Hand-over after the visit to a university robotics team

The team enters an outdoor obstacle-course contest. It wants one six-wheel rocker-bogie unmanned ground vehicle, driven by radio, with a turret that points a camera and a marking laser. Volume is one this year, with no repeat order in sight. The students run it themselves and will keep changing what sits in and on the body, so equipment must be easy to move and add.

**Size and mass:** at most 1,300 mm long, 1,050 mm wide and 850 mm high, leads included. At most 45 kg, for two people to lift into a van.

**Course:** 100 mm kerbs lying across the path, firm slopes of 25°, and a 1.6 m lane in which it must turn round. At least 1 m/s on the flat.

**Supply:** 22.2 V, to suit their 25.2 V, 6 A charger, and charged in place. It must give 470 W, with all drives at rated load, for 0.8 h.

**Turret:** pan at least 80° each way, tilt from −15° to +40°, with 0.2 kg to spare for a heavier sight. The laser is class 2 to IEC 60825-1, so 1 mW at most.

**Stopping:** a latching red button outside. Pressing it, or losing the radio link, must stop the vehicle within 0.5 m on the flat.

**Surroundings:** grass, gravel, dust and showers, with air up to 35 °C. No wading.

**Supplied by the team:** two outdoor radios, 70 × 205 × 42 mm and 68 × 219 × 32 mm. Each has a 5 mm boss on its back with two M4 threads, 30 mm apart, one above the other. Both stand upright outside the body.

**Price:** about €14,000 complete.

**Our side:** we are a small machining and sheet-metal shop. We have no aluminium welder, and a single vehicle pays for no moulds or dies.

**Design reasoning**

**What the course asks of each wheel**

I size at the 45 kg limit: 441 N, or 74 N a wheel. A 3 g bump makes that 221 N.

**Getting over the kerb**

1. *Tyre: 216 × 70 mm on a bought 4 inch split rim.* A 100 mm edge meets it 8 mm below the axle. At a grip of 0.7, the other four wheels push with 0.7 × 4 × 73.6 = 206 N. That lifts the front pair with 0.7 × 206 + 206 × 8/108 = 159 N, against their 147 N. A 200 mm tyre meets the edge level with its axle, loses the second term and stays at 144 N.

2. *Pivots.* The rocker pivot is 460 mm ahead of the rear axle and 215 mm behind the bogie pivot. Rear, middle and front axles then take 32, 34 and 34% of the body's load. The bogie's axles are 490 mm apart, so the kerb tilts it by 12°. Rubber-sleeved stops allow ±30°.

3. *One gearmotor at each wheel.* One motor a side would carry 10 N m up the slope, through chains across two moving pivots. Each 49:1 gearmotor turns at 110 rpm on 22.2 V and gives 4 N m rated, 10 N m peak.
   - Slope: 441 × sin 25° × 0.108 / 6 = 3.4 N m.
   - Kerb, front wheel: 0.7 × 103 × 0.108 = 7.8 N m, briefly.

4. *Steering by side speeds.* Steered corner wheels would need four more drives, which the price rules out. A turn on the spot scrubs with 0.7 × 74 × 1.9 m = 98 N m, or 98 / (6 × 0.403) × 0.108 = 4.4 N m a wheel: above rated, within peak.

5. *Axle.* Two 6003 bearings stand 20 mm apart between centres, with the tyre 98 mm outboard of the leg. The outer one takes 221 × 105.5/20 = 1.2 kN, against a static rating of about 3.2 kN. The 17 mm stainless axle sees 221 × 85.5 / 482 = 39 MPa. The gearbox shaft enters its keyed socket and passes only torque.

**Holding the body up without a differential**

6. *Tied rockers and gas struts.* The wheels push up 98 mm outboard of the legs, which splays each side with 3 × 74 × 0.098 = 22 N m standing still. Two 45 × 4 mm crossbars hold the legs together. The rockers then move as one, so a differential would have little to average; leaving it out saves its shafts and joints. Two 30 N struts at a 166 mm lever hold the body with 10 N m, and yield up to 15° nose-up.

7. *Legs without welding.* The legs are 35 × 35 × 2 mm tube, clamped between 4 mm plates. At the long leg's upper joint a 3 g bump gives 221 × 0.398 = 88 N m. Two 4 mm spring pins 36 mm apart carry 2.4 kN each, against 11.2 kN. Four M4 bolts clamp each end, in crush sleeves where the tube is hollow. Bending gives about 34 MPa at the first bolt row.

8. *Pivots that run dry.* Flanged polymer bushes need no grease in dust. Their journals are 0.1 mm under size, since the bushes close in when pressed and swell in the damp.

**A body the students can rebuild**

9. *Frame of 20 mm slotted profile, 500 × 570 × 130 mm.* A folded box has fewer pieces, but every new bracket needs drilling. Slots take a nut anywhere. Two 460 mm lengths also lie across the lid, where each added unit would otherwise need new holes. The radios bolt to two 220 mm posts at the rear corners.

10. *Supply and heat.* A 6S, 18 Ah pack holds 400 Wh and lies between the pivots. A 60 mm fan draws air through filtered hoods. At half its 28 m³/h it removes 4.7 W/K, so 80 W of losses means a 17 K rise.

**Stopping and aiming**

11. *Relays as brakes.* A spring brake on each motor would also park the vehicle, but six of them strain the price. I left them out at first, and the stop circuit drops the contactor and six relays, which short the motor phases. Link loss opens the same circuit.

12. *Turret.* Two NEMA 14 steppers with 19:1 gearboxes give 2 N m. Tilting 0.7 kg at 50 mm asks 0.34 N m. Each axis homes on a Hall switch and ends on a pin in an arc slot. A 50 × 66 × 8 mm four-point bearing carries the yoke.

13. *Cables.* Motor leads leave through one gland each and hang in loops to the legs. The loops stay about 160 mm up; a lead that hung to 85 mm could catch a free-standing kerb. The turret's leads rise in a free loop. Loops under the lid let it lift 200 mm plugged in. Some plugs on the control board are alike, so their leads need tags, which aren't in the parts list yet. A swapped stop lead could keep the drives live after link loss, so it has the board's only Mini-Fit plug, which fits no other socket there.

**Making one of each without tooling**

- Tube and profile (6063): sawn, then drilled or tapped. Ends are square; plates set the angles.
- Leg plates, pivot plates and yoke uprights (6061): laser-cut, with fitted holes reamed or drilled. The uprights' feet are milled square, to keep the tilt seats in line.
- Crossbars, fork blocks and strut blocks (6061): sawn from flat bar and drilled; the fork blocks are milled to 22.7 mm thick.
- Housings, hubs, sleeves, turntable (6061), axles, stubs and pins (303): turned. The housing's bearing seats are cut in one chucking.
- Floor, lid and battery straps (5052), strut brackets (S235): laser-cut, the straps and brackets folded.
- Panels and board tray: laser-cut acrylic, 3 mm.
- Stop box, hoods, camera pedestal and small covers: printed PETG, each on a flat face. Turret head: PA12 powder, which needs no supports in its crossing bores.
- Gasket, pads and filter mats: laser-cut foam.
- Three board types: FR4, etched and soldered.
- Bought: gearmotors, tyres, rims, bearings, bushes, struts, battery, drivers, converters, computer, switchgear, steppers, cameras, laser and fan.

**Assembly**

1. Slide the nuts into the profiles and screw the frame together.
2. Fit the floor with its electronics, then pivot plates, stubs and panels.
3. Build each side with its drives and slide it onto its stub.
4. Rivet the crossbars; fit struts and wheels; tie the motor leads.
5. Strap in the battery.
6. Plug in the finished lid and screw it down; mount the radios.

For service, a wheel comes off inflated. With the lid raised and the turret's leads freed, the yoke lifts out after four screws and one set screw.

**Check against the brief**

- Size: met; 1,136 × 920 mm, and about 735 mm to the top of a radio lead.
- Mass: 37 kg by adding up the pieces, before the larger tyres, spring brakes, larger pack and floor rails. To be weighed.
- Kerb: to be tested; the lift is only just enough at a grip of 0.7. Missed at 0.6, as on gravel or in the wet: 0.6 × 177 + 177 × 8/108 = 119 N against 147 N. By that sum it takes tyres above 260 mm; their fit and the motors' torque have to be worked out before release. The crossbars clear 180 mm, and the motor leads' loops about 160 mm.
- Slope: not shown. The average is 3.4 of 4 N m a wheel, but the front wheels lose load uphill. If they gave nothing, the others would need 3.4 × 6/4 = 5.1 N m, above their rating, but far below the 10 N m peak. Each wheel's share, and how long the motors stand it, must be worked out.
- Lane: met; it sweeps 1.44 m.
- Speed: met, 1.24 m/s at 22.2 V. On a nearly empty pack, at 18 V, 1.24 × 18/22.2 leaves just 1.0 m/s before the tyres squash, so the drives' cut-off voltage has to be set higher.
- Supply: the drives' 470 W last 400/470 = 0.85 h on a new pack, met. Computer, radios and relays add about 45 W, which leaves 0.78 h, and the turret takes more: missed with everything on, and an aged pack gives less. The pack must grow, by an amount to be worked out with turret, brakes and ageing; it will weigh more and charge longer. With the turret's 60 W, 575 × 0.8 = 460 Wh would already fill the 33 mm free between pack and converters, so its neighbours on the floor must move. Charging in place: met, 3 h at 6 A.
- Turret: met; ±90°, −20° to +45°, 0.2 kg spare. Laser: class 2 not shown, since its nominal 1 mW is also the limit; its maker must certify the highest output.
- Stop: to be tested. On a full pack, at 1.24 × 25.2/22.2 = 1.41 m/s, grip alone gives 1.41² / (2 × 0.7 × 9.81) = 0.145 m. That leaves at most 0.355/1.41 = 0.25 s for the relays and for noticing a lost link, a time-out still to be set.
- Showers, dust and 35 °C: to be tested. At 35 + 17 = 52 °C inside, the pack must cool before charging, which lithium-ion cells usually stand only up to 45 °C.
- Radios: both upright on their posts, each on two M4 screws 30 mm apart. These enter 11 mm, so the team must still confirm the threads' depth. Movable equipment: met on the frame's slots and, for what is added, on the lid's rails. Missed on the floor sheet, and for the turret and cameras on the lid, where a unit that moves needs new holes. The floor's units must go on slotted cross rails, with adapter plates; the headroom inside has to be worked out, and so has a footing on the lid's rails for the turret and cameras.
- Price: not costed. Served by side-speed steering, struts, bought drives and no tooling; the larger tyres, spring brakes, larger pack and added rails work against it.

Trade-off I accept:
- The crossbars twist only a little, so a bump under one side can lift a wheel on the other.

Not accepted:
- Soaked pivot bushes keep only about 0.01 mm of play, which turning tolerance can use up. The journals must go further under size, by an amount to be worked out.
- With power off, the vehicle creeps at 0.1 to 0.2 m/s on a 20° ramp, depending on its load, and could hit someone below. Each motor needs a spring brake on the stop circuit, and together they must hold 45 kg on the 25° slope, at a cost in money and battery current; until then it must stay off slopes, since nobody can safely chock it once it creeps. To be worked out: which brake holds 3.4 / 49 = 0.07 N m at the motor with a margin, lets go at 18 V and spares the gears when it closes at speed, and how its leads run.

The larger tyres, the thinner pivot journals, the leads' tags, the spring brakes, the larger pack, the floor's cross rails and the footings for turret and cameras aren't yet in the model that follows. All of them hold up its release.

design.py (build123d, millimetres) builds the pieces and their assembly, and ends with product, the parts list, where each made piece names the folder of its shop programs. Part 1 of 4:

FILE: design.py
"""Six-wheel rocker-bogie ground vehicle with a camera and laser turret. The bogies lead toward +y; the radios are at the rear."""

import math
from collections import defaultdict
from functools import cache

from build123d import *


def polar(radius, angle):
    return radius * math.cos(math.radians(angle)), radius * math.sin(math.radians(angle))


def grid(u, v):
    return [(a, b) for a in u for b in v]


def both(size):
    return -size, size


def circle_of(diameter, count=4, first=45):
    return [polar(diameter / 2, first + 360 * k / count) for k in range(count)]


UP, DOWN = (Align.CENTER, Align.CENTER, Align.MIN), (Align.CENTER, Align.CENTER, Align.MAX)
PITCH = {3: 0.5, 4: 0.7, 5: 0.8, 6: 1, 16: 1.5, 20: 1.5, 22: 1.5}
CLEAR = {3: 3.4, 4: 4.5, 5: 5.5, 6: 6.6}
SUNK_HEAD = {3: 6.72, 4: 8.96, 5: 11.2}  # ISO 10642
PRESS, BUSH_PRESS, BEARING_PRESS, SLIP = 0.06, 0.04, 0.01, 0.03

# Axes
TYRE_D, TYRE_W = 216, 70
AXLE_Z, WHEEL_X, LEG_X, REAR_Y = TYRE_D / 2, 403, 305, -440
LEG_ANGLE = 35
ARM, ARM_ANGLE = 266, 36
BOGIE_ARM, BOGIE_ANGLE = 283, 30
PIVOT_Y = 20
BOGIE_Y, BOGIE_Z = PIVOT_Y + polar(ARM, ARM_ANGLE)[0], AXLE_Z + polar(BOGIE_ARM, BOGIE_ANGLE)[1]
PIVOT_Z = BOGIE_Z + polar(ARM, ARM_ANGLE)[1]
MIDDLE_Y, FRONT_Y = (BOGIE_Y + d for d in both(polar(BOGIE_ARM, BOGIE_ANGLE)[0]))
ROCKER_SWING, BOGIE_SWING = 15, 30

# Legs, measured from the axle or pivot that each starts at
TUBE, PLATE = 35, 4
TUBE_WALL = 2
HALF = TUBE / 2
LEG_FROM, LEG_TO, BOGIE_LEG_TO = 50, 510, 222
ARM_FROM, ARM_TO = 32, 200
LONG_LEG_L, BOGIE_LEG_L, ARM_L = LEG_TO - LEG_FROM, BOGIE_LEG_TO - LEG_FROM, ARM_TO - ARM_FROM
LAP, BOLT_ROWS, BOLT_SPREAD = 48, (12, 36), 8
DOWEL_D, DOWEL_ROWS = 4, (6, 42)  # spring pins to ISO 8752 keep each tube's end from turning on its bolts
CROSSBAR_AT, CROSSBAR_W, CROSSBAR_T = 138, 45, 4
CROSSBAR_L = 2 * LEG_X + TUBE
RIVETS, RIVET_HOLE = grid(both(10), both(8)), 4.1
BRACKET_AT, BRACKET_BOLTS = 382, both(9)
CRUSH_D, CRUSH_HOLE, CRUSH_L = 8, 8.1, TUBE - TUBE_WALL
CRUSH_OUTSIDE, CRUSH_INSIDE = [(CRUSH_D, CRUSH_L)], [(CLEAR[4], CRUSH_L)]

# Wheel drive, measured outboard from the middle of the leg
HOUSING_D, HOUSING_PCD = 92, 76
WINDOW_RADII, WINDOW_CORNER, SPOKE_W = (22, 42), 6.5, 14
WHEEL_BEARING = (17, 35, 10)  # 6003
GEARBOX_D, GEARBOX_L, MOTOR_D, MOTOR_L = 48, 40, 49, 38
GEARBOX_PILOT, GEARBOX_PCD, GEARBOX_SHAFT, GEARBOX_REACH = 22, 35, 10, 28
SHAFT_KEY_W, SHAFT_KEY_L, SHAFT_KEY_AT, SHAFT_KEY_TOP, SOCKET_KEY_TOP = 3, 16, 17.5, 6.2, 6.4  # DIN 6885 for a 10 mm shaft
GEAR_RATIO = 49
HOUSING_LIP, BEARING_FLOAT, COLLAR_D, COLLAR_L, SEAL_HOLE = 5, 0.2, 22, 10, 30
AXLE_FROM = HOUSING_LIP - HALF
RUN_OUT_D, RUN_OUT_AT = 4, 4.5  # the cross hole in which the socket's keyway ends
SPACER_D, SPACER_L = 28, 12
HUB_D, HUB_FLANGE, HUB_NOSE, HUB_END = 40, 60, 38, 155
HUB_PCD, HUB_FLANGE_L = 48, 30
HUB_SPIGOT, HUB_BORE_L = 36, 43
RIM_T, RIM_BEAD, RIM_W, RIM_FLANGE = 2, 100, 48, 110  # 4 inch split rim, for 2 bar at most
RIM_BOLTS = circle_of(78, 6, 30)  # they keep the halves together when the wheel is off its hub
TYRE_AT, HUB_FROM = WHEEL_X - LEG_X, HALF + SPACER_L
KEY_W, KEY_L, KEY_AT, KEY_SEAT, KEY_TOP = 5, 25, 50, 5.5, 10.8  # DIN 6885 for a 17 mm shaft
CROWN_R, KNOB_H, KNOB_SIZE, KNOBS, KNOB_ROW_ANGLE, KNOB_DIMPLE = 45, 3, 15, 36, 12, 3

HOUSING_OUTSIDE = [(HOUSING_D, TUBE)]
HOUSING_INSIDE = [(GEARBOX_PILOT, HOUSING_LIP - 2), (SEAL_HOLE, 2 - BEARING_FLOAT), (WHEEL_BEARING[1] - BEARING_PRESS, TUBE - HOUSING_LIP + BEARING_FLOAT)]
AXLE_SEAT = (WHEEL_BEARING[0] + BEARING_PRESS, WHEEL_BEARING[2])
AXLE_OUTSIDE = [AXLE_SEAT, (COLLAR_D, COLLAR_L), AXLE_SEAT, (WHEEL_BEARING[0] - SLIP, SPACER_L + HUB_BORE_L - 1)]
AXLE_SOCKET, END_THREAD, END_CAP_T = 21, 18, 4
END_CAP_OUTSIDE, END_CAP_INSIDE = [(25, END_CAP_T)], [(CLEAR[6], END_CAP_T)]
SPACER_OUTSIDE, SPACER_INSIDE = [(COLLAR_D, 2), (SPACER_D, SPACER_L - 2)], [(WHEEL_BEARING[0] + 0.1, SPACER_L)]
INNER_HUB_L = TYRE_AT - RIM_T - HUB_FROM
SPIGOT_L, HUB_THREAD, CAP_RECESS = 10, 14, (27, 13)
INNER_HUB_OUTSIDE = [(HUB_D, INNER_HUB_L - HUB_THREAD), (HUB_FLANGE, HUB_THREAD)]
INNER_HUB_INSIDE = [(WHEEL_BEARING[0], HUB_BORE_L), CAP_RECESS, (HUB_SPIGOT, INNER_HUB_L - HUB_BORE_L - CAP_RECESS[1])]
OUTER_HUB_L = HUB_END - TYRE_AT - RIM_T
OUTER_HUB_OUTSIDE = [(HUB_SPIGOT - 0.08, SPIGOT_L), (HUB_FLANGE, HUB_FLANGE_L), (HUB_NOSE, OUTER_HUB_L - HUB_FLANGE_L)]
OUTER_HUB_INSIDE = [(30, SPIGOT_L + OUTER_HUB_L - 5), (20, 5)]

# Pivots
BOSS_D, BOSS_SPIGOT, GUSSET_TOP = 44, 25, 24
ROCKER_BUSH, BOGIE_BUSH, TILT_BUSH = (16, 18, 12, 24), (12, 14, 12, 20), (8, 10, 7.5, 15)  # bore, outside, length, flange
BUSH_FLANGE, END_PLAY, BOGIE_PLAY = 1, 0.1, 0.35  # play at each end
JOURNAL_UNDER = 0.1  # leaves the pivots play once plates and bushes are pressed in and the bushes have swollen in the damp
BOSS_OUTSIDE = [(BOSS_SPIGOT + PRESS, PLATE), (BOSS_D, TUBE), (BOSS_SPIGOT + PRESS, PLATE)]
BOSS_INSIDE = [(ROCKER_BUSH[1], TUBE + 2 * PLATE)]
FORK_GAP, FORK_W, FORK_EYE, FORK_SPIGOT, FORK_TAIL, FORK_TAIL_W = 22.7, 30.6, 36, 20, 40, 14
SLEEVE_L = TUBE - 2 * (BUSH_FLANGE + BOGIE_PLAY)
SLEEVE_SPIGOT = (FORK_SPIGOT + PRESS, (SLEEVE_L - FORK_GAP) / 2)
SLEEVE_OUTSIDE, SLEEVE_INSIDE = [SLEEVE_SPIGOT, (26, FORK_GAP), SLEEVE_SPIGOT], [(BOGIE_BUSH[1], SLEEVE_L)]
PIN_HEAD, PIN_HEAD_H, PIN_FLATS = 20, 5, 17
PIN_NIP = 0.2  # the end cap draws the gussets in by this much, then seats on the pin's end at 7 N m
PIN_OUTSIDE = [(BOGIE_BUSH[0] - JOURNAL_UNDER, TUBE + 2 * PLATE - PIN_NIP), (PIN_HEAD, PIN_HEAD_H)]
STOP_RADIUS, STOP_D, BUFFER_BORE, BUFFER_D = 36, 10, 9.5, 14
STOP_ANGLE = BOGIE_SWING + math.degrees(math.asin((FORK_TAIL_W + BUFFER_D) / 2 / STOP_RADIUS))
STOPS = [polar(STOP_RADIUS, a - 90) for a in both(STOP_ANGLE)]
STOP_OUTSIDE, STOP_INSIDE = [(STOP_D, TUBE)], [(CLEAR[5], TUBE)]

# Body frame of 20 x 20 profile with 6 mm slots, and its skin
PROFILE, SLOT, SLOT_LIP, SLOT_FLOOR, PROFILE_CORE = 20, 6.2, 1.6, 4, 4.2
BODY_W, BODY_L, BODY_H, BODY_Z = 500, 570, 130, 398
SIDE, BACK, NOSE, TOP = BODY_W / 2, PIVOT_Y - BODY_L / 2, PIVOT_Y + BODY_L / 2, BODY_Z + BODY_H
RAIL_X, RAIL_Y, RAIL_Z = SIDE - PROFILE / 2, (BODY_L - PROFILE) / 2, (BODY_H - PROFILE) / 2
MID_Z = BODY_Z + BODY_H / 2
UPRIGHT_X, BEARER_Y = RAIL_X - PROFILE, 70
LONG_RAIL_L, BEARER_L, UPRIGHT_L = BODY_L - 2 * PROFILE, BODY_W - 2 * PROFILE, BODY_H - 2 * PROFILE
CORE_THREAD, COUNTERBORE = 15, 9
POST_L, POST_Z, RADIO_SCREWS = 220, 372, (548, 578)
PANEL_T, SHEET_T, GASKET_T, GASKET_SQUEEZED = 3, 1.5, 3, 2
LID_SPACER_BORE, LID_SPACER_D = 4.3, 9  # the spacers set the gasket's squeeze
LID_BEAM_L, LID_BEAM_SCREWS = LONG_RAIL_L - 4, grid((0,), (0, 230))
LID_RAIL_Y = (-150, 30)  # from the body's middle, between the lid's glands and the turret's leads
LID_RAIL_SCREWS = grid(both(70) + both(200), LID_RAIL_Y)
LID_Z = TOP + GASKET_SQUEEZED + SHEET_T
PIVOT_PLATE_W, PIVOT_PLATE_T, PIVOT_PLATE_CHIN = 100, 6, 30
PIVOT_PLATE_SCREWS = grid(both(38), both(RAIL_Z))
SIDE_PANEL_L = (BODY_L - PIVOT_PLATE_W) / 2
SIDE_PANEL_Y = (BODY_L - SIDE_PANEL_L) / 2
SIDE_SCREWS = grid(both(82), both(RAIL_Z))
REAR_SCREWS, FRONT_SCREWS = grid(range(-180, 181, 60), both(RAIL_Z)), grid(range(-180, 181, 120), both(RAIL_Z))
REAR_NOTCH = (33, 23)
LID_SCREWS = grid(both(RAIL_X), range(-250, 251, 125)) + grid(both(170) + both(60), both(RAIL_Y))
TRIM_TOP, TRIM_SKIRT, TRIM_T = 9, 9, 0.8
STUB_FLANGE, STUB_FLANGE_T, STUB_PCD, STUB_PILOT = 56, 5, 42, 5
STUB_JOURNAL = TUBE + 2 * (PLATE + BUSH_FLANGE + END_PLAY)
STUB_NECK = LEG_X - STUB_JOURNAL / 2 - SIDE - PIVOT_PLATE_T - STUB_FLANGE_T
STUB_OUTSIDE = [(ROCKER_BUSH[0] - SLIP, STUB_PILOT), (STUB_FLANGE, STUB_FLANGE_T), (26, STUB_NECK), (ROCKER_BUSH[0] - JOURNAL_UNDER, STUB_JOURNAL)]

# Gas struts between the radio posts and the long legs
STRUT_L, STRUT_D, STRUT_BODY, STRUT_ROD, STRUT_END = 245, 15, 160, 6, 16
STRUT_PIN, STRUT_PIN_L, STRUT_FORCE = 8, 16, 30
BLOCK_L, BLOCK_T, BLOCK_SCREWS = 50, 15, both(16)
BRACKET_T, BRACKET_W, BRACKET_ARM, BRACKET_DROP, BRACKET_PIN = 4, 32, 42, 31, 20
STRUT_X = SIDE + BLOCK_T + STRUT_PIN_L / 2
STRUT_FOOT = Vector(REAR_Y, AXLE_Z) + Vector(BRACKET_AT, -HALF - BRACKET_PIN).rotate(Axis.Z, LEG_ANGLE)
POST_Y = BACK - PROFILE / 2
STRUT_HEAD = Vector(POST_Y, STRUT_FOOT.Y + math.sqrt(STRUT_L**2 - (STRUT_FOOT.X - POST_Y) ** 2))
ROCKER_CENTRE = Vector(PIVOT_Y, PIVOT_Z)
STRUT_STROKE = STRUT_L - (ROCKER_CENTRE + (STRUT_HEAD - ROCKER_CENTRE).rotate(Axis.Z, ROCKER_SWING) - STRUT_FOOT).length

# Turret
PAN_X, PAN_Y, TILT_Z = 150, 205, 640
PAN_RANGE, TILT_RANGE, OVERRUN = both(93), (-23, 48), 3  # from stop to stop; the controller keeps the overrun away from each
PAN_HOME, TILT_HOME = PAN_RANGE[0] + OVERRUN, TILT_RANGE[0] + OVERRUN  # where a magnet faces each axis's Hall switch
HOME_D, HOME_PITCH, HOME_REACH, HOME_TAIL, MAGNET = 5, 0.5, 15, 7, (6, 3)
PAN_STOP_R, PAN_SLOT, PAN_PIN_ANGLE, PAN_SWITCH_ANGLE = 42, (6, 3.5), 90, 180  # the slot's width and depth
TILT_STOP_R, TILT_SLOT, TILT_SWITCH_R = 18, (5, 4), 23  # pin and switch stand straight below the axis
PAN_BEARING = (50, 66, 8)  # four-point thin section
STEPPER_W, STEPPER_L, REDUCER_D, REDUCER_L = 35, 34, 36, 50
STEPPER_PILOT, STEPPER_PCD, STEPPER_SHAFT, STEPPER_FLAT, STEPPER_REACH = 18, 28, 8, 3.5, 30
BASE_FLOOR, BASE_H, BASE_PCD = 4, 9, 104
RACE_Z, RACE_SEAT, RACE_LIP, RACE_NIP = 6, PAN_BEARING[1] + 0.02, 62, 0.04  # the outer ring slips into base and cap, which nip it between their lips
RACE_TOP = RACE_Z + PAN_BEARING[2]
BASE_OUTSIDE = [(132, 6), (124, BASE_H - 6)]
BASE_INSIDE = [(STEPPER_PILOT, BASE_FLOOR), (RACE_LIP, RACE_Z - BASE_FLOOR), (RACE_SEAT, BASE_H - RACE_Z)]
BEARING_CAP_H, BEARING_CAP_SEAT = 6.2, RACE_TOP - BASE_H - RACE_NIP
BEARING_CAP_OUTSIDE = [(116, BEARING_CAP_H)]  # leaves the uprights' screws free
BEARING_CAP_INSIDE = [(RACE_SEAT, BEARING_CAP_SEAT), (RACE_LIP, BEARING_CAP_H - BEARING_CAP_SEAT)]
TABLE_D, TABLE_T, TABLE_GAP = 144, 6, 2
TABLE_OUTSIDE = [(PAN_BEARING[0] - SLIP, PAN_BEARING[2]), (54, TABLE_GAP), (TABLE_D, TABLE_T)]
TABLE_FACE = TABLE_GAP + TABLE_T
TABLE_INSIDE = [(STEPPER_SHAFT, PAN_BEARING[2] + TABLE_FACE)]
TABLE_Z = LID_Z + RACE_TOP + TABLE_FACE
COUPLING_FLANGE, COUPLING_BOSS, COUPLING_PCD, COUPLING_THREAD, COUPLING_SET_SCREW = (32, 3), (16, 13), 24, 9, 5.5
YOKE_X, YOKE_T, YOKE_W, YOKE_TOP, YOKE_SCREWS = 63, 8, 36, 20, both(10)
HEAD_W, HEAD_BACK, HEAD_FRONT, HEAD_BOTTOM, HEAD_TOP, HEAD_NOTCH = 100, -20, 24, -28, 20, 40
TILT_HUB_T, TILT_HUB_PCD, TILT_HUB_BOSS = 8, 24, (16, 12)
TILT_HUB_OUTSIDE, TILT_HUB_INSIDE = [(34, TILT_HUB_T), TILT_HUB_BOSS], [(STEPPER_SHAFT, TILT_HUB_T + TILT_HUB_BOSS[1])]
CAMERA, CAMERA_AT, CAMERA_SCREWS = (36, 26, 26), (-12, -8), both(12)
LASER_D, LASER_L, LASER_AT = 12, 36, (35, -16)
INSERT, TRUNNION_INSERT = (4, 4), (8, 12.7)  # hole, length
TRUNNION_L, TURRET_TIES = 10, (10.5, 21.5)  # the ties from the tilt gearbox's face

# Fittings on the lid and sides
STOP_POST_Y, STOP_Z = -232, 587
STOP_BOX, STOP_BOX_DEPTH, STOP_COVER_T, STOP_WALL, STOP_HOLE = 62, 52, 4, 2.5, 22.3
STOP_CORNERS, STOP_MOUNTS, STOP_CABLE = grid(both(24.5), both(24.5)), both(14), 22
FRONT_CAMERA_Y, PEDESTAL, PEDESTAL_SCREWS, WEBCAM_SCREWS = 282, (50, 38, 24), grid(both(16), (-10,)), grid(both(12), (8,))
REAR_CAMERA_X, REAR_CAMERA_SCREWS = -120, grid(both(12), (28,))
SLAB_RADIO, SLAB_RADIO_Z, ROUND_RADIO, ROUND_RADIO_Z, RADIO_PAD = (70, 205, 42), 525, (68, 219, 32), 544, 5
RADIO_CAP = (80, 50, 11)
HOOD, HOOD_Y, FAN, FAN_T, FAN_PITCH, FAN_BORE = (100, 94, 22), 245, 60, 15, 50, 57
ISOLATOR_Y, ISOLATOR_Z, ISOLATOR_CUTOUT, ISOLATOR_SCREWS = 108, 478, (42, 40), both(28)
MAT, MAT_T, MAT_SQUEEZED, HOOD_BOSS = 72, 5, 3.5, 9  # open-cell filter foam under each hood
LID_GLANDS = {"radio": (85, -214), "stop": (-32, -216), "rear camera": (-88, -200), "turret": (30, 185)}
SPLIT_GLAND_H = 10

# Inside the body
BATTERY, STRAP_X, STRAP_W, STRAP_T, PAD_L = (220, 108, 72), 70, 25, 1.5, 80
STRAP_SCREWS, BATTERY_STOPS = grid(both(STRAP_X), both(BEARER_Y)), grid(both(BATTERY[0] / 2 + 3.5), [PIVOT_Y + y for y in both(35)])
FLOOR_SCREWS = grid(both(RAIL_X), (-200, 0, 200)) + grid(both(170), both(RAIL_Y)) + STRAP_SCREWS
MOTOR_GLAND_Y, MOTOR_GLAND_X = -90, {"rear": 200, "front": 165, "middle": 130}
RADIO_GLAND = (-205, -225)
DRIVER, DRIVER_SCREWS, DRIVERS_AT = (104, 64, 24), grid(both(44), both(24)), grid((-120, 0, 120), (-200,))
CONVERTER, CONVERTER_SCREWS, CONVERTERS_AT = (74, 32, 20), grid(both(30), (0,)), grid((180,), (-18, 20, 58))
CONTACTOR_AT, SWITCHGEAR_SCREWS = (-180, -10), grid(both(25), (0,))
FUSES = {"main": ((-180, 55), 0), "charge": ((-180, 25), 0), "control": ((-212, 135), 90)}  # place and turn
SHUNT, SHUNT_SCREWS, SHUNT_AT = (100, 60, 24), grid(both(42), both(22)), (165, 160)
DRAINS, DRAIN_D = grid(both(222), (-255, 0, 255)), 4  # two in each bay between the bearers
STANDOFF_H, BOARD_T, BOARD_HOLE = 10, 1.6, 3.2
POWER_BOARD, POWER_BOARD_AT, POWER_BOARD_HOLES = (130, 80), (0, -112), grid((-60, 0, 60), both(35))
POWER_PLUGS = {"in": (-44, 20), "left": (-32, -24), "middle": (0, -24), "right": (32, -24), "turret": (52, 8), "shunt": (34, 8)}
BRAKE_BOARD, BRAKE_BOARD_AT, BRAKE_BOARD_HOLES = (96, 56), (150, -136), grid(both(18), both(22))  # the right one; the left lies opposite
BRAKE_CHANNELS, BRAKE_PLUG_Y, PHASE_PITCH = {"middle": -36, "front": 0, "rear": 36}, 22, 3.96
BRAKE_COIL_PLUGS = {"in": (-20, 12.5), "out": (20, 12.5)}
TRAY, TRAY_AT, TRAY_T, TRAY_LIFT, TRAY_SCREWS = (290, 150), (-50, 190), 3, 15, grid(both(137), both(67))
TRAY_Z = BODY_Z + TRAY_LIFT + TRAY_T
COMPUTER, COMPUTER_AT, COMPUTER_SCREWS = (104, 92, 36), (28, 190), grid(both(43), both(29))
CONTROL_BOARD, CONTROL_BOARD_AT, CONTROL_BOARD_HOLES = (130, 100), (-110, 190), grid((-60, 0, 60), both(45))
CONTROL_PLUGS = {"supply": (-49, -42), "coil": (-37, -42), "computer": (-25, -42), "radios": (-13, -42), "bus": (13, -42), "compass": (29, -42), "turret": (46, -42),
                 "fan": (-46, 42), "laser": (-32, 42), "pan": (18, 42), "tilt": (44, 42), "pan home": (59, -30), "tilt home": (59, 30), "usb": (-14, 24)}


# ---------------------------------------------------------------- shared features


def contour(steps, z=0, inside=False, edge=0.5):
    """(radius, z) along turned steps of (diameter, length), with a lead-in chamfer on every outer corner."""
    out, points = (-1 if inside else 1), []
    radii = [d / 2 for d, _ in steps]
    for k, (r, (_, length)) in enumerate(zip(radii, steps)):
        before = min(edge, out * (r - radii[k - 1]) / 2) if k else edge
        after = min(edge, out * (r - radii[k + 1]) / 2) if k < len(steps) - 1 else edge
        points += [(r - out * before, z), (r, z + before)] if before > 0.1 else [(r, z)]
        z += length
        points += [(r, z - after), (r - out * after, z)] if after > 0.1 else [(r, z)]
    return points


def half_section(outside, inside=None, z=0):
    outer = contour(outside, z)
    inner = contour(inside, z, True) if inside else [(0, z), (0, outer[-1][1])]
    with BuildSketch() as section:
        Polygon(*outer, *inner[::-1], align=None)
    return Plane.XZ * section.sketch


def frame(origin, x=(1, 0, 0), z=(0, 0, 1)):
    return Location(Plane(origin, x_dir=x, z_dir=z))


def bore(d, depth):
    Cylinder(d / 2, depth, align=DOWN, mode=Mode.SUBTRACT)


def tapped(size, depth):
    """A blind thread, drilled three pitches deeper."""
    bore(size, depth)
    bore(size - PITCH[size], depth + 3 * PITCH[size])


def countersunk(size, depth):
    bore(CLEAR[size], depth)
    Cone(CLEAR[size] / 2, SUNK_HEAD[size] / 2, (SUNK_HEAD[size] - CLEAR[size]) / 2, align=DOWN, mode=Mode.SUBTRACT)


def holes(points, d):
    with Locations(*points):
        Circle(d / 2, mode=Mode.SUBTRACT)


def at_height(points, z):
    return [(x, y, z) for x, y in points]


def from_below(points, z=0):
    return [frame((x, y, z), z=(0, 0, -1)) for x, y in points]


def along(angle, points, origin=(0, 0)):
    """Points given along and across a leg that rises at this angle."""
    return [tuple(Vector(*origin) + Vector(*p).rotate(Axis.Z, angle))[:2] for p in points]


def lap_bolts(end, way):
    """The four bolts at a tube's end; way points into the tube."""
    return grid([end + way * row for row in BOLT_ROWS], both(BOLT_SPREAD))


def lap_dowels(end, way):
    return grid([end + way * row for row in DOWEL_ROWS], (0,))


def sleeved_bolts(length, forked=False):
    """The bolts of a tube that run in crush sleeves: all but those at an end that the fork fills."""
    return lap_bolts(0, 1) + ([] if forked else lap_bolts(length, -1))


# ---------------------------------------------------------------- legs

LEG_ORIGIN = (REAR_Y - PIVOT_Y, AXLE_Z - PIVOT_Z)
BOGIE_LEG_FROM, FORK_FROM = BOGIE_ARM - BOGIE_LEG_TO, ARM - ARM_TO
FOOT_BOLTS, FORK_BOLTS = lap_bolts(LEG_FROM, 1), lap_bolts(FORK_FROM, 1)
ROCKER_BOLTS = along(LEG_ANGLE, lap_bolts(LEG_TO, -1), LEG_ORIGIN) + along(-ARM_ANGLE, lap_bolts(ARM_FROM, 1))
BOGIE_BOLTS = [p for a in (-BOGIE_ANGLE, 180 + BOGIE_ANGLE) for p in along(a, lap_bolts(BOGIE_LEG_FROM, 1))]
FOOT_DOWELS, FORK_DOWELS = lap_dowels(LEG_FROM, 1), lap_dowels(FORK_FROM, 1)
ROCKER_DOWELS = along(LEG_ANGLE, lap_dowels(LEG_TO, -1), LEG_ORIGIN) + along(-ARM_ANGLE, lap_dowels(ARM_FROM, 1))
BOGIE_DOWELS = [p for a in (-BOGIE_ANGLE, 180 + BOGIE_ANGLE) for p in along(a, lap_dowels(BOGIE_LEG_FROM, 1))]
LEG_RIVETS = [(CROSSBAR_AT - LEG_FROM + s, n) for s, n in RIVETS]
LEG_BRACKET = [BRACKET_AT - LEG_FROM + s for s in BRACKET_BOLTS]
CROSSBAR_RIVETS = [(x + n, s) for x in both(LEG_X) for s, n in RIVETS]


def leg_tube(length, rivets=(), bracket=(), forked=False):
    """Square tube along x, its upper face toward +y."""
    with BuildPart() as tube:
        with BuildSketch(Plane.YZ):
            Rectangle(TUBE, TUBE)
            Rectangle(TUBE - 2 * TUBE_WALL, TUBE - 2 * TUBE_WALL, mode=Mode.SUBTRACT)
        extrude(amount=length)
        with Locations(*at_height(lap_bolts(0, 1) + lap_bolts(length, -1), HALF)):
            bore(CLEAR[4], TUBE)
        with Locations(*at_height(lap_dowels(0, 1) + lap_dowels(length, -1), HALF)):
            bore(DOWEL_D, TUBE)
        with Locations(*at_height(sleeved_bolts(length, forked), HALF)):
            bore(CRUSH_HOLE, TUBE_WALL)
        for x, z in rivets:
            with Locations(frame((x, HALF, z), z=(0, 1, 0))):
                bore(RIVET_HOLE, TUBE_WALL)
        for x in bracket:
            with Locations(frame((x, -HALF, 0), z=(0, -1, 0))):
                bore(CLEAR[4], TUBE)
                bore(CRUSH_HOLE, TUBE_WALL)
    return tube.part


@cache
def make_long_leg():
    return leg_tube(LONG_LEG_L, LEG_RIVETS, LEG_BRACKET)


@cache
def make_rocker_arm():
    return leg_tube(ARM_L, forked=True)


@cache
def make_middle_leg():
    return leg_tube(BOGIE_LEG_L)


@cache
def make_front_leg():
    return leg_tube(BOGIE_LEG_L, LEG_RIVETS)


@cache
def make_crossbar():
    with BuildPart() as bar:
        with BuildSketch():
            Rectangle(CROSSBAR_L, CROSSBAR_W)
            holes(CROSSBAR_RIVETS, RIVET_HOLE)
        extrude(amount=CROSSBAR_T)
    return bar.part


def foot_outline(centre_hole):
    reach, radius = LEG_FROM + LAP, HOUSING_D / 2
    tangent = math.degrees(math.atan2(HALF, reach) + math.acos(radius / math.hypot(reach, HALF)))
    with BuildSketch() as outline:
        Polygon(polar(radius, -tangent), (reach, -HALF), (reach, HALF), polar(radius, tangent), align=None)
        fillet(outline.vertices().group_by(Axis.X)[-1], 4)
        Circle(radius)
        Circle(centre_hole / 2, mode=Mode.SUBTRACT)
        holes(circle_of(HOUSING_PCD), CLEAR[5])
        holes(FOOT_BOLTS, CLEAR[4])
        holes(FOOT_DOWELS, DOWEL_D)
    return outline.sketch


@cache
def make_foot_plate():
    with BuildPart() as plate:
        extrude(foot_outline(SEAL_HOLE), amount=PLATE)
    return plate.part


@cache
def make_motor_plate():
    with BuildPart() as plate:
        extrude(foot_outline(GEARBOX_PILOT + 0.3), amount=PLATE)
        with Locations(*at_height(circle_of(GEARBOX_PCD), PLATE)):
            countersunk(4, PLATE)
    return plate.part


@cache
def make_rocker_gusset():
    leg = along(LEG_ANGLE, [(LEG_TO, HALF), (LEG_TO - LAP, HALF), (LEG_TO - LAP, -HALF)], LEG_ORIGIN)
    arm = along(-ARM_ANGLE, [(ARM_FROM + LAP, -HALF), (ARM_FROM + LAP, HALF)])
    with BuildPart() as gusset:
        with BuildSketch() as outline:
            Polygon(*leg, *arm, (14, GUSSET_TOP), (-24, GUSSET_TOP), align=None)
            fillet(outline.vertices(), 4)
            Circle(BOSS_SPIGOT / 2, mode=Mode.SUBTRACT)
            holes(ROCKER_BOLTS, CLEAR[4])
            holes(ROCKER_DOWELS, DOWEL_D)
        extrude(amount=PLATE)
    return gusset.part


@cache
def make_bogie_gusset():
    reach = BOGIE_LEG_FROM + LAP
    right = along(-BOGIE_ANGLE, [(BOGIE_LEG_FROM, -HALF - 4), (reach, -HALF), (reach, HALF), (5, HALF)])
    with BuildPart() as gusset:
        with BuildSketch() as outline:
            Polygon(*right, *[(-x, y) for x, y in right[::-1]], align=None)
            fillet(outline.vertices(), 4)
            Circle(BOGIE_BUSH[0] / 2, mode=Mode.SUBTRACT)
            holes(BOGIE_BOLTS, CLEAR[4])
            holes(BOGIE_DOWELS, DOWEL_D)
            holes(STOPS, CLEAR[5])
        extrude(amount=PLATE)
    return gusset.part


@cache
def make_fork_plate():
    tail = 90 + ARM_ANGLE
    with BuildPart() as plate:
        with BuildSketch():
            Rectangle(FORK_FROM + LAP, FORK_W, align=(Align.MIN, Align.CENTER))
            chamfer(vertices().group_by(Axis.X)[-1], 2)
            Circle(FORK_EYE / 2)
            with Locations(polar(FORK_TAIL / 2, tail)):
                SlotCenterToCenter(FORK_TAIL, FORK_TAIL_W, rotation=tail)  # hangs between the bogie's stops
            Circle(FORK_SPIGOT / 2, mode=Mode.SUBTRACT)
            holes(FORK_BOLTS, CLEAR[4])
            holes(FORK_DOWELS, DOWEL_D)
        extrude(amount=PLATE)
    return plate.part


@cache
def make_fork_block():
    with BuildPart() as block:
        with BuildSketch():
            Rectangle(LAP, 30)
            holes(lap_bolts(-LAP / 2, 1), CLEAR[4])
            holes(lap_dowels(-LAP / 2, 1), DOWEL_D)
        extrude(amount=FORK_GAP)
    return block.part


# ---------------------------------------------------------------- pivots and struts


@cache
def make_rocker_boss():
    with BuildPart() as boss:
        revolve(half_section(BOSS_OUTSIDE, BOSS_INSIDE), Axis.Z)
    return boss.part


@cache
def make_pivot_stub():
    with BuildPart() as stub:
        revolve(half_section(STUB_OUTSIDE, z=-STUB_PILOT), Axis.Z)
        with Locations(*at_height(circle_of(STUB_PCD), STUB_FLANGE_T)):
            bore(CLEAR[5], STUB_FLANGE_T)
        with Locations((0, 0, STUB_FLANGE_T + STUB_NECK + STUB_JOURNAL)):
            tapped(6, END_THREAD)
    return stub.part


STUB_AT = (0, PIVOT_Z - MID_Z)
STUB_SCREWS = along(0, circle_of(STUB_PCD), STUB_AT)


@cache
def make_pivot_plate():
    with BuildPart() as plate:
        with BuildSketch():
            Rectangle(PIVOT_PLATE_W, BODY_H)
            with Locations(STUB_AT):
                Circle(PIVOT_PLATE_CHIN)
            holes([STUB_AT], ROCKER_BUSH[0])
            holes(STUB_SCREWS, 5)
            holes(PIVOT_PLATE_SCREWS, CLEAR[5])
        extrude(amount=PIVOT_PLATE_T)
    return plate.part


@cache
def make_bogie_sleeve():
    with BuildPart() as sleeve:
        revolve(half_section(SLEEVE_OUTSIDE, SLEEVE_INSIDE), Axis.Z)
    return sleeve.part


PIN_FROM = PIN_HEAD_H - sum(length for _, length in PIN_OUTSIDE)


@cache
def make_bogie_pin():
    with BuildPart() as pin:
        revolve(half_section(PIN_OUTSIDE, z=PIN_FROM), Axis.Z)
        with Locations(*grid((0,), both(PIN_FLATS / 2 + 2))):
            Box(PIN_HEAD, 4, PIN_HEAD_H, align=UP, mode=Mode.SUBTRACT)  # spanner flats
        with Locations(*from_below([(0, 0)], PIN_FROM)):
            tapped(6, END_THREAD)
    return pin.part


@cache
def make_stop_sleeve():
    with BuildPart() as sleeve:
        revolve(half_section(STOP_OUTSIDE, STOP_INSIDE), Axis.Z)
    return sleeve.part


@cache
def make_crush_sleeve():  # lets a bolt clamp a leg without denting it
    with BuildPart() as sleeve:
        revolve(half_section(CRUSH_OUTSIDE, CRUSH_INSIDE), Axis.Z)
    return sleeve.part


@cache
def make_strut_block():
    with BuildPart() as block:
        Box(BLOCK_L, PROFILE, BLOCK_T, align=UP)
        with Locations((0, 0, BLOCK_T)):
            bore(6, BLOCK_T)
            with Locations(*grid(BLOCK_SCREWS, (0,))):
                countersunk(5, BLOCK_T)
    return block.part


BRACKET_LEG = LEG_X - STRUT_X - STRUT_PIN_L / 2
BRACKET_HOLES = grid((BRACKET_LEG,), BRACKET_BOLTS)


@cache
def make_strut_bracket():
    """An angle under the leg: its arm runs along +x and its flange hangs toward -z."""
    with BuildPart() as bracket:
        with BuildSketch(Plane.XZ) as section:
            Polygon((0, 0), (0, -BRACKET_DROP), (BRACKET_T, -BRACKET_DROP), (BRACKET_T, -BRACKET_T), (BRACKET_ARM, -BRACKET_T), (BRACKET_ARM, 0), align=None)
            fillet(section.vertices().sort_by_distance((0, 0, 0))[1], BRACKET_T)
            fillet(section.vertices().sort_by_distance((0, 0, 0))[0], 2 * BRACKET_T)
        extrude(amount=BRACKET_W / 2, both=True)
        with Locations(*BRACKET_HOLES):
            bore(CLEAR[4], BRACKET_T)
        with Locations(frame((0, 0, -BRACKET_PIN), (0, 1, 0), (-1, 0, 0))):
            bore(CLEAR[6], BRACKET_T)
    return bracket.part


@cache
def make_shoulder_screw(length):
    with BuildPart() as screw:
        Cylinder(3, 11, align=DOWN)
        Cylinder((STRUT_PIN - 0.02) / 2, length, align=UP)
        with Locations((0, 0, length)):
            Cylinder(6.5, 5.5, align=UP)
        extrude(hexagon(4, length + 5.5), amount=-3.3, mode=Mode.SUBTRACT)
    return screw.part


def strut_eye(x, way):
    """A strut's end fitting round the pin at x; its shank points along way."""
    with BuildPart() as eye:
        with Locations(frame((x, 0, 0), (0, 1, 0), (way, 0, 0))):
            Cylinder(4, STRUT_END, align=UP)
        with Locations((x, 0, 0)):
            Cylinder(7.5, 9)
            Cylinder(6, STRUT_PIN_L - 0.3)
            Cylinder(STRUT_PIN / 2 + 0.03, STRUT_PIN_L, mode=Mode.SUBTRACT)
    return eye.part


STRUT_MOUTH, STRUT_GUIDE, PISTON_L = STRUT_END + STRUT_BODY, 12, 6


@cache
def make_strut_tube():
    with BuildPart() as tube:
        with Locations(frame((STRUT_MOUTH, 0, 0), (0, 1, 0), (1, 0, 0))):
            Cylinder(STRUT_D / 2, STRUT_BODY, align=DOWN)
            fillet(tube.edges().filter_by(GeomType.CIRCLE), 2)
            bore(STRUT_ROD + 0.1, STRUT_GUIDE)
            with Locations((0, 0, -STRUT_GUIDE)):
                bore(STRUT_D - 2.4, STRUT_STROKE + PISTON_L)
        add(strut_eye(0, 1))
    return tube.part


@cache
def make_strut_rod():
    piston = STRUT_MOUTH - STRUT_GUIDE
    with BuildPart() as rod:
        with Locations(frame((piston, 0, 0), (0, 1, 0), (1, 0, 0))):
            Cylinder(STRUT_ROD / 2, STRUT_L - STRUT_END - piston, align=UP)
            Cylinder(STRUT_D / 2 - 1.25, PISTON_L, align=DOWN)
        add(strut_eye(STRUT_L, -1))
    return rod.part


# ---------------------------------------------------------------- wheel drive

AXLE_TO = AXLE_FROM + sum(length for _, length in AXLE_OUTSIDE)


def housing_windows():
    """Four windows between the spokes that carry the bolts."""
    with BuildSketch() as windows:
        Circle(WINDOW_RADII[1])
        Circle(WINDOW_RADII[0], mode=Mode.SUBTRACT)
        with PolarLocations(0, 2, 45, 180):
            Rectangle(HOUSING_D, SPOKE_W, mode=Mode.SUBTRACT)
        fillet([v for v in windows.vertices() if abs(v.Y) > 1], WINDOW_CORNER)
    return windows.sketch


@cache
def make_bearing_housing():
    with BuildPart() as housing:
        revolve(half_section(HOUSING_OUTSIDE, HOUSING_INSIDE, -HALF), Axis.Z)
        with Locations(*at_height(circle_of(HOUSING_PCD), HALF)):
            bore(CLEAR[5], TUBE)
        extrude(housing_windows(), amount=HALF, both=True, mode=Mode.SUBTRACT)
    return housing.part


def keyway():
    with BuildSketch() as slot:
        SlotOverall(KEY_L, KEY_W)
    return Plane((KEY_SEAT, 0, KEY_AT), (0, 0, 1), (1, 0, 0)) * slot.sketch


@cache
def make_axle():
    with BuildPart() as axle:
        revolve(half_section(AXLE_OUTSIDE, z=AXLE_FROM), Axis.Z)
        with Locations(*from_below([(0, 0)], AXLE_FROM)):
            bore(GEARBOX_SHAFT, AXLE_SOCKET)
            bore(GEARBOX_SHAFT - 0.2, AXLE_SOCKET + 1)
        with Locations((0, 0, AXLE_TO)):
            tapped(6, END_THREAD)
        with Locations(frame((COLLAR_D / 2, 0, RUN_OUT_AT), (0, 1, 0), (1, 0, 0))):
            bore(RUN_OUT_D, COLLAR_D / 2)
        with Locations((0, 0, AXLE_FROM)):
            Box(SOCKET_KEY_TOP, SHAFT_KEY_W + SLIP, RUN_OUT_AT - AXLE_FROM, align=(Align.MIN, Align.CENTER, Align.MIN), mode=Mode.SUBTRACT)
        extrude(keyway(), amount=KEY_W, mode=Mode.SUBTRACT)
    return axle.part


@cache
def make_hub_spacer():
    with BuildPart() as spacer:
        revolve(half_section(SPACER_OUTSIDE, SPACER_INSIDE), Axis.Z)
    return spacer.part


@cache
def make_end_cap():
    with BuildPart() as cap:
        revolve(half_section(END_CAP_OUTSIDE, END_CAP_INSIDE), Axis.Z)
    return cap.part


@cache
def make_inner_hub():
    with BuildPart() as hub:
        revolve(half_section(INNER_HUB_OUTSIDE, INNER_HUB_INSIDE), Axis.Z)
        Box(KEY_TOP, KEY_W + SLIP, HUB_BORE_L, align=(Align.MIN, Align.CENTER, Align.MIN), mode=Mode.SUBTRACT)
        with Locations(*at_height(circle_of(HUB_PCD), INNER_HUB_L)):
            bore(5, HUB_THREAD)
    return hub.part


@cache
def make_outer_hub():
    with BuildPart() as hub:
        revolve(half_section(OUTER_HUB_OUTSIDE, OUTER_HUB_INSIDE, -SPIGOT_L), Axis.Z)
        with Locations(*at_height(circle_of(HUB_PCD), HUB_FLANGE_L)):
            bore(CLEAR[5], HUB_FLANGE_L)
    return hub.part


VALVE_D, VALVE_AT, VALVE_L = 8, 40, 48  # its end stands clear of the hub's flange, for a pump's chuck


@cache
def make_rim_half():
    seat, lip, edge = RIM_BEAD / 2, RIM_FLANGE / 2, RIM_W / 2
    with BuildPart() as rim:
        with BuildSketch(Plane.XZ):
            Polygon((HUB_SPIGOT / 2, 0), (seat - 3, 0), (seat, 3), (seat, edge), (lip, edge), (lip, edge + RIM_T), (seat - RIM_T, edge + RIM_T),
                    (seat - RIM_T, 3.8), (seat - 3.8, RIM_T), (HUB_SPIGOT / 2, RIM_T), align=None)
        revolve(axis=Axis.Z)
        with Locations(*at_height(circle_of(HUB_PCD) + RIM_BOLTS, RIM_T)):
            bore(CLEAR[5], RIM_T)
        with Locations((VALVE_AT + 5, 0, 0)):
            Box(20, VALVE_D + 2, VALVE_D + 2, mode=Mode.SUBTRACT)  # half of the valve's notch
    return rim.part


CROWN_CENTRE = TYRE_D / 2 - KNOB_H - CROWN_R


def casing(inset, bead):
    """The tyre's section, this far in from its outside, standing on a bead of this radius."""
    r, z = polar(CROWN_R - inset, 42)
    shoulder, bulge, heel = (CROWN_CENTRE + r, z), (77, TYRE_W / 2 - inset), (RIM_FLANGE / 2 + 1, RIM_W / 2 - inset)
    with BuildSketch() as section:
        with BuildLine():
            ThreePointArc(shoulder, bulge, heel)
            Polyline(heel, (bead, heel[1]), (bead, 0))
            mirror(about=Plane.XZ)
            ThreePointArc(shoulder, (CROWN_CENTRE + CROWN_R - inset, 0), (shoulder[0], -z))
        make_face()
    return Plane.XZ * section.sketch


@cache
def make_tyre():
    """One pitch of the diamond tread, repeated round the casing."""
    pitch, top = 360 / KNOBS, CROWN_R + KNOB_H - 0.25
    with BuildPart() as sector:
        revolve(casing(0, RIM_BEAD / 2), Axis.Z, pitch)
        for row in range(-3, 4):
            r, z = polar(1, row * KNOB_ROW_ANGLE)
            seat = frame((CROWN_CENTRE + top * r, 0, top * z), (0, 1, 0), (r, 0, z))
            with BuildSketch(*[Plane(Rot(0, 0, turn) * seat) for turn in ((0, pitch) if row % 2 else (pitch / 2,))]):
                RegularPolygon(KNOB_SIZE / 2, 4)
                if abs(row) == 1:
                    RegularPolygon(KNOB_DIMPLE / 2, 4, mode=Mode.SUBTRACT)
            extrude(amount=-KNOB_H - 1.8)
        revolve(casing(5, RIM_BEAD / 2 - 1), Axis.Z, pitch, mode=Mode.SUBTRACT)
        split(bisect_by=Plane.XZ, keep=Keep.BOTTOM)
        split(bisect_by=Plane.XZ.rotated((0, 0, pitch)), keep=Keep.TOP)
    skin = sector.faces().sort_by(SortBy.AREA).filter_by(lambda f: f.geom_type != GeomType.PLANE or f.area < 600)
    return Part([Solid(Shell([f.rotate(Axis.Z, k * pitch) for k in range(KNOBS) for f in skin])).clean()])


@cache
def make_inner_tube():
    with BuildPart() as tube:
        revolve(casing(5.05, RIM_BEAD / 2 + 0.05), Axis.Z)
        with Locations(frame((RIM_BEAD / 2 + 0.6, 0, 0), (0, 1, 0), (1, 0, 0))):
            Cylinder(VALVE_D / 2 - 0.5, RIM_BEAD / 2 + 0.6 - VALVE_AT, align=DOWN)
        with Locations((VALVE_AT, 0, -VALVE_D / 2)):
            Cylinder(VALVE_D / 2, VALVE_L, align=UP)  # bent valve with its cap
        revolve(casing(6.2, RIM_BEAD / 2 + 1.2), Axis.Z, mode=Mode.SUBTRACT)
    return tube.part


@cache
def make_v_ring():
    r, rim = SPACER_D / 2 - 0.4, SPACER_D / 2 + 4  # stretched over the spacer; its lip is bent back from 7.5 to 6
    with BuildPart() as ring:
        with BuildSketch(Plane.XZ):
            Polygon((r, 1.7), (rim - 0.3, 0), (rim, 0.7), (r + 1.8, 2.2), (rim, 2.2), (rim, 6), (r, 6), align=None)
        revolve(axis=Axis.Z)
    return ring.part


@cache
def make_parallel_key():
    with BuildPart() as key:
        with BuildSketch():
            SlotOverall(KEY_L, KEY_W)
        extrude(amount=KEY_W)
    return key.part


SUN_D, PLANET_D, RING_GEAR_D, ROTOR_D, MOTOR_PLUG_AT = 5.6, 16.6, 40, 24, 48


@cache
def make_gearbox_case():
    with BuildPart() as case:
        Cylinder(GEARBOX_D / 2, GEARBOX_L, align=DOWN)
        Cylinder(GEARBOX_D / 2 + 4, 5, align=DOWN)
        chamfer(case.edges().group_by(Axis.Z)[0], 0.6)
        Cylinder((GEARBOX_PILOT - SLIP) / 2, PLATE + 2, align=UP)
        with Locations((0, 0, PLATE + 2)):
            bore(GEARBOX_SHAFT + 0.1, GEARBOX_L + PLATE + 2)
        with Locations((0, 0, -10)):
            bore(RING_GEAR_D, GEARBOX_L - 12)
        with Locations(*circle_of(GEARBOX_PCD)):
            bore(4, 8)
    return case.part


@cache
def make_gearbox_carrier():
    """Keyed output shaft with both stages of planets; their teeth are left out."""
    with BuildPart() as carrier:
        with Locations((0, 0, GEARBOX_REACH)):
            Cylinder((GEARBOX_SHAFT - 0.02) / 2, GEARBOX_REACH + 11, align=DOWN)
        chamfer(carrier.edges().group_by(Axis.Z)[-1], 0.5)
        with BuildSketch(Plane((SHAFT_KEY_TOP, 0, SHAFT_KEY_AT), (0, 0, 1), (1, 0, 0))):
            SlotOverall(SHAFT_KEY_L, SHAFT_KEY_W)
        extrude(amount=-SHAFT_KEY_W)
        for z in (-10.1, -24):
            with Locations((0, 0, z)):
                Cylinder(RING_GEAR_D / 2 - 3, 4, align=DOWN)
            with Locations(*at_height(circle_of(SUN_D + PLANET_D + 0.6, 3, 0), z - 4)):
                Cylinder(PLANET_D / 2, 9, align=DOWN)
        with Locations((0, 0, -14)):
            Cylinder(SUN_D / 2, 11, align=DOWN)
    return carrier.part


@cache
def make_motor_can():
    with BuildPart() as can:
        with Locations((0, 0, -GEARBOX_L)):
            Cylinder(MOTOR_D / 2, MOTOR_L, align=DOWN)
            fillet(can.edges().group_by(Axis.Z)[0], 2.5)
        with BuildSketch(Plane.XY.offset(9 - GEARBOX_L - MOTOR_L)):  # seam at the end cover
            Circle(MOTOR_D)
            Circle(MOTOR_D / 2 - 0.5, mode=Mode.SUBTRACT)
        extrude(amount=0.6, mode=Mode.SUBTRACT)
        with Locations((MOTOR_D / 2, 0, -MOTOR_PLUG_AT)):
            Box(14, 16, 12)  # socket for the phases and the Hall sensors
        with Locations((0, 0, -GEARBOX_L)):
            bore(SUN_D + 0.1, MOTOR_L - 1)
            with Locations((0, 0, -2)):
                bore(MOTOR_D - 4, MOTOR_L - 6)
    return can.part


@cache
def make_motor_stator():
    with BuildPart() as stator:
        with BuildSketch(Plane.XY.offset(-GEARBOX_L - 6)):
            Circle(MOTOR_D / 2 - 2)
            Circle(ROTOR_D / 2 + 0.5, mode=Mode.SUBTRACT)
            with PolarLocations(ROTOR_D / 2 + 3.5, 9):
                Rectangle(8, 2, mode=Mode.SUBTRACT)
        extrude(amount=-24)
    return stator.part


@cache
def make_motor_rotor():
    with BuildPart() as rotor:
        with Locations((0, 0, -28.5)):
            Cylinder(SUN_D / 2, GEARBOX_L + MOTOR_L - 29.6, align=DOWN)
        with Locations((0, 0, -GEARBOX_L - 6)):
            Cylinder(ROTOR_D / 2, 24, align=DOWN)
    return rotor.part


TIE_W, TIE_T, TIE_ROOM = 3.6, 1.2, 6


@cache
def make_cable_tie():
    """Drawn round a leg, with room for the wires on the side toward -y."""
    with BuildPart() as tie:
        with BuildSketch():
            Polygon((HALF, HALF), (-HALF, HALF), (-HALF, -HALF), (-9, -HALF - TIE_ROOM), (9, -HALF - TIE_ROOM), (HALF, -HALF), align=None)
            inside = faces()[0]
            offset(amount=TIE_T)
            add(inside, mode=Mode.SUBTRACT)
            with Locations((0, -HALF - TIE_ROOM - 2.5)):
                Rectangle(6, 5)
        extrude(amount=TIE_W)
    return tie.part


@cache
def make_turret_tie():
    """Drawn round the tilt gearbox, with room for the leads on the side toward -x."""
    with BuildPart() as tie:
        with BuildSketch():
            Circle(REDUCER_D / 2)
            Polygon(polar(REDUCER_D / 2, 130), (-REDUCER_D / 2 - 3.4, 7), (-REDUCER_D / 2 - 3.4, -7), polar(REDUCER_D / 2, -130), align=None)
            inside = faces()[0]
            offset(amount=TIE_T)
            add(inside, mode=Mode.SUBTRACT)
            with Locations((REDUCER_D / 2 + 2.5, 0)):
                Rectangle(4, 6)
        extrude(amount=-TIE_W)
    return tie.part


# ---------------------------------------------------------------- body frame


def seats_in(face, heights, size=5):
    """Bolt seats in a profile: the face that each is sunk from, its place from the middle, and its bolt."""
    return [(face, z, size) for z in heights]


FACES = {"+X": Vector(1, 0), "+Y": Vector(0, 1), "-X": Vector(-1, 0)}
CROSS_RAIL_SEATS = seats_in("+X", both(RAIL_X)) + seats_in("+Y", both(UPRIGHT_X))
LOWER_RAIL_SEATS = seats_in("+X", both(BEARER_Y))
POST_MID = POST_Z + POST_L / 2

POST_SEATS = seats_in("+X", [MID_Z + z - POST_MID for z in both(RAIL_Z)])
RADIO_SEATS = seats_in("-X", [z - POST_MID for z in RADIO_SCREWS], 4)  # sunk, so that the lid lifts past the heads
LID_BEAM_SEATS = seats_in("+X", [STOP_POST_Y - PIVOT_Y])
SEAT_DEPTH = PROFILE / 2 - SLOT_FLOOR


@cache
def profile_section():
    face = PROFILE / 2
    slot = [(face + 1, SLOT / 2), (face - SLOT_LIP, SLOT / 2), (face - SLOT_LIP, 5.5), (6.6, 5.5), (SLOT_FLOOR, 2.9)]
    with BuildSketch() as section:
        RectangleRounded(PROFILE, PROFILE, 1.5)
        with PolarLocations(0, 4):
            Polygon(*slot, *[(x, -y) for x, y in slot[::-1]], align=None, mode=Mode.SUBTRACT)
        Circle(PROFILE_CORE / 2, mode=Mode.SUBTRACT)
    return section.sketch


def profile(length, seats=(), ends_tapped=True):
    with BuildPart() as rail:
        extrude(profile_section(), amount=length / 2, both=True)
        if ends_tapped:
            with Locations((0, 0, length / 2), *from_below([(0, 0)], -length / 2)):
                bore(5, CORE_THREAD)
        for face, z, size in seats:
            with Locations(frame(FACES[face] * PROFILE / 2 + (0, 0, z), (0, 0, 1), FACES[face])):
                bore(COUNTERBORE, SEAT_DEPTH)
                bore(CLEAR[size], PROFILE)
    return rail.part


@cache
def make_cross_rail():
    return profile(BODY_W, CROSS_RAIL_SEATS, ends_tapped=False)


@cache
def make_lower_rail():
    return profile(LONG_RAIL_L, LOWER_RAIL_SEATS)


@cache
def make_upper_rail():
    return profile(LONG_RAIL_L)


@cache
def make_bearer():  # also the rails on the lid
    return profile(BEARER_L)


@cache
def make_upright():  # also the stop button's post
    return profile(UPRIGHT_L)


@cache
def make_lid_beam():  # takes a blow on the stop button from its post
    return profile(LID_BEAM_L, LID_BEAM_SEATS, ends_tapped=False)


@cache
def make_radio_post():
    return profile(POST_L, POST_SEATS + RADIO_SEATS, ends_tapped=False)


@cache
def make_slot_nut(size):
    """Its sprung ball presses on the slot's floor, and keeps it in place while its screw is out."""
    with BuildPart() as nut:
        with BuildSketch(Plane.YZ.offset(-4)):
            half = [(2.9, 1.3), (2.9, 0), (5, 0), (5, -2.1), (4, -3.1)]
            Polygon(*[(-y, z) for y, z in half], *half[::-1], align=None)
        extrude(amount=11.5)
        with Locations((5, 0, SLOT_LIP - SEAT_DEPTH - 0.03 + 1.5)):
            Sphere(1.5)
        Cylinder(size / 2, 10, mode=Mode.SUBTRACT)
    return nut.part


# ---------------------------------------------------------------- skin


@cache
def make_rear_panel():
    width = BODY_W - 2 * PROFILE - 1
    with BuildPart() as panel:
        with BuildSketch():
            Rectangle(width, BODY_H)
            with Locations(*grid(both(width / 2), (-BODY_H / 2,))):
                RectangleRounded(2 * REAR_NOTCH[0], 2 * REAR_NOTCH[1], 2, mode=Mode.SUBTRACT)
            holes(REAR_SCREWS, CLEAR[4])
        extrude(amount=PANEL_T)
    return panel.part


@cache
def make_front_panel():
    with BuildPart() as panel:
        with BuildSketch():
            Rectangle(BODY_W + 2 * PANEL_T, BODY_H)
            holes(FRONT_SCREWS, CLEAR[4])
        extrude(amount=PANEL_T)
    return panel.part


def side_blank():
    """Its ends are bedded on silicone, which shuts the slits beside them."""
    with BuildSketch() as blank:
        Rectangle(SIDE_PANEL_L - 0.6, BODY_H)
        holes(SIDE_SCREWS, CLEAR[4])
    return blank.sketch


@cache
def make_side_panel():
    with BuildPart() as panel:
        extrude(side_blank(), amount=PANEL_T)
    return panel.part


FAN_AT = (PIVOT_Y + SIDE_PANEL_Y - HOOD_Y, 0)
FAN_SCREWS = grid(both(FAN_PITCH / 2), both(FAN_PITCH / 2))
ISOLATOR_AT = (PIVOT_Y + SIDE_PANEL_Y - ISOLATOR_Y, ISOLATOR_Z - MID_Z)
VENT_AT, CHARGE_AT = ((-x, y) for x, y in (FAN_AT, ISOLATOR_AT))  # opposite the fan and the isolator
GLAND_HOLE, SPLIT_GLAND_HOLE = 16.2, 20.2  # for M16 x 1.5 and M20 x 1.5; a USB or RJ45 plug passes the larger


@cache
def make_fan_panel():
    with BuildPart() as panel:
        with BuildSketch():
            add(side_blank())
            holes([FAN_AT], FAN_BORE)
            holes(along(0, FAN_SCREWS, FAN_AT), CLEAR[4])
            with Locations(ISOLATOR_AT):
                RectangleRounded(*ISOLATOR_CUTOUT, 2, mode=Mode.SUBTRACT)
            holes(along(0, grid(ISOLATOR_SCREWS, (0,)), ISOLATOR_AT), CLEAR[3])
        extrude(amount=PANEL_T)
    return panel.part


@cache
def make_vent_panel():
    with BuildPart() as panel:
        with BuildSketch():
            add(side_blank())
            holes([VENT_AT], FAN_BORE)
            holes(along(0, FAN_SCREWS, VENT_AT), CLEAR[4])
            holes([CHARGE_AT], GLAND_HOLE)
        extrude(amount=PANEL_T)
    return panel.part


def in_plan(points):
    """Places on the floor or lid, from the body's middle."""
    return [(x, y - PIVOT_Y) for x, y in points]


def pattern(centres, points):
    return [(x + u, y + v) for x, y in centres for u, v in points]


FLOOR_GLANDS = grid([s * x for x in MOTOR_GLAND_X.values() for s in (-1, 1)], (MOTOR_GLAND_Y,))
FUSE_SCREWS = [p for at, turn in FUSES.values() for p in along(turn, SWITCHGEAR_SCREWS, at)]
UNIT_SCREWS = (pattern(DRIVERS_AT, DRIVER_SCREWS) + pattern(CONVERTERS_AT, CONVERTER_SCREWS) + pattern([SHUNT_AT], SHUNT_SCREWS)
               + pattern([CONTACTOR_AT], SWITCHGEAR_SCREWS) + FUSE_SCREWS)
BRAKE_BOARDS_AT = grid(both(BRAKE_BOARD_AT[0]), BRAKE_BOARD_AT[1:])
BOARD_POSTS, TRAY_POSTS = pattern([POWER_BOARD_AT], POWER_BOARD_HOLES) + pattern(BRAKE_BOARDS_AT, BRAKE_BOARD_HOLES), pattern([TRAY_AT], TRAY_SCREWS)
CONTROL_POSTS, COMPUTER_POSTS = pattern([CONTROL_BOARD_AT], CONTROL_BOARD_HOLES), pattern([COMPUTER_AT], COMPUTER_SCREWS)


@cache
def make_floor():
    with BuildPart() as floor:
        with BuildSketch():
            RectangleRounded(BODY_W - 1, BODY_L, 2)
            holes(FLOOR_SCREWS, CLEAR[4])
            holes(in_plan(FLOOR_GLANDS), GLAND_HOLE)
            holes(in_plan([RADIO_GLAND]), SPLIT_GLAND_HOLE)
            holes(in_plan(UNIT_SCREWS + BOARD_POSTS + TRAY_POSTS + BATTERY_STOPS), CLEAR[3])
            holes(DRAINS, DRAIN_D)
        extrude(amount=SHEET_T)
    return floor.part


def lid_outline(inset=0):
    with BuildSketch() as outline:
        RectangleRounded(BODY_W + 2 * (PANEL_T - inset), BODY_L + 2 * (PANEL_T - inset), 2)
        with Locations(*grid(both(SIDE), (-BODY_L / 2 - PROFILE / 2,))):
            RectangleRounded(2 * (PROFILE + 1 + inset), PROFILE + 2 * (0.5 + inset), 1, mode=Mode.SUBTRACT)  # round the radio posts
    return outline.sketch


BASE_SCREWS = pattern([(PAN_X, PAN_Y)], circle_of(BASE_PCD))
PAN_PIN, PAN_SWITCH, PAN_MAGNET = (polar(PAN_STOP_R, angle) for angle in (PAN_PIN_ANGLE, PAN_SWITCH_ANGLE, PAN_SWITCH_ANGLE - PAN_HOME))
CAMERA_FOOT_SCREWS = pattern([(REAR_CAMERA_X, BACK)], REAR_CAMERA_SCREWS)
PEDESTAL_FOOT_SCREWS = pattern([(0, FRONT_CAMERA_Y)], PEDESTAL_SCREWS)
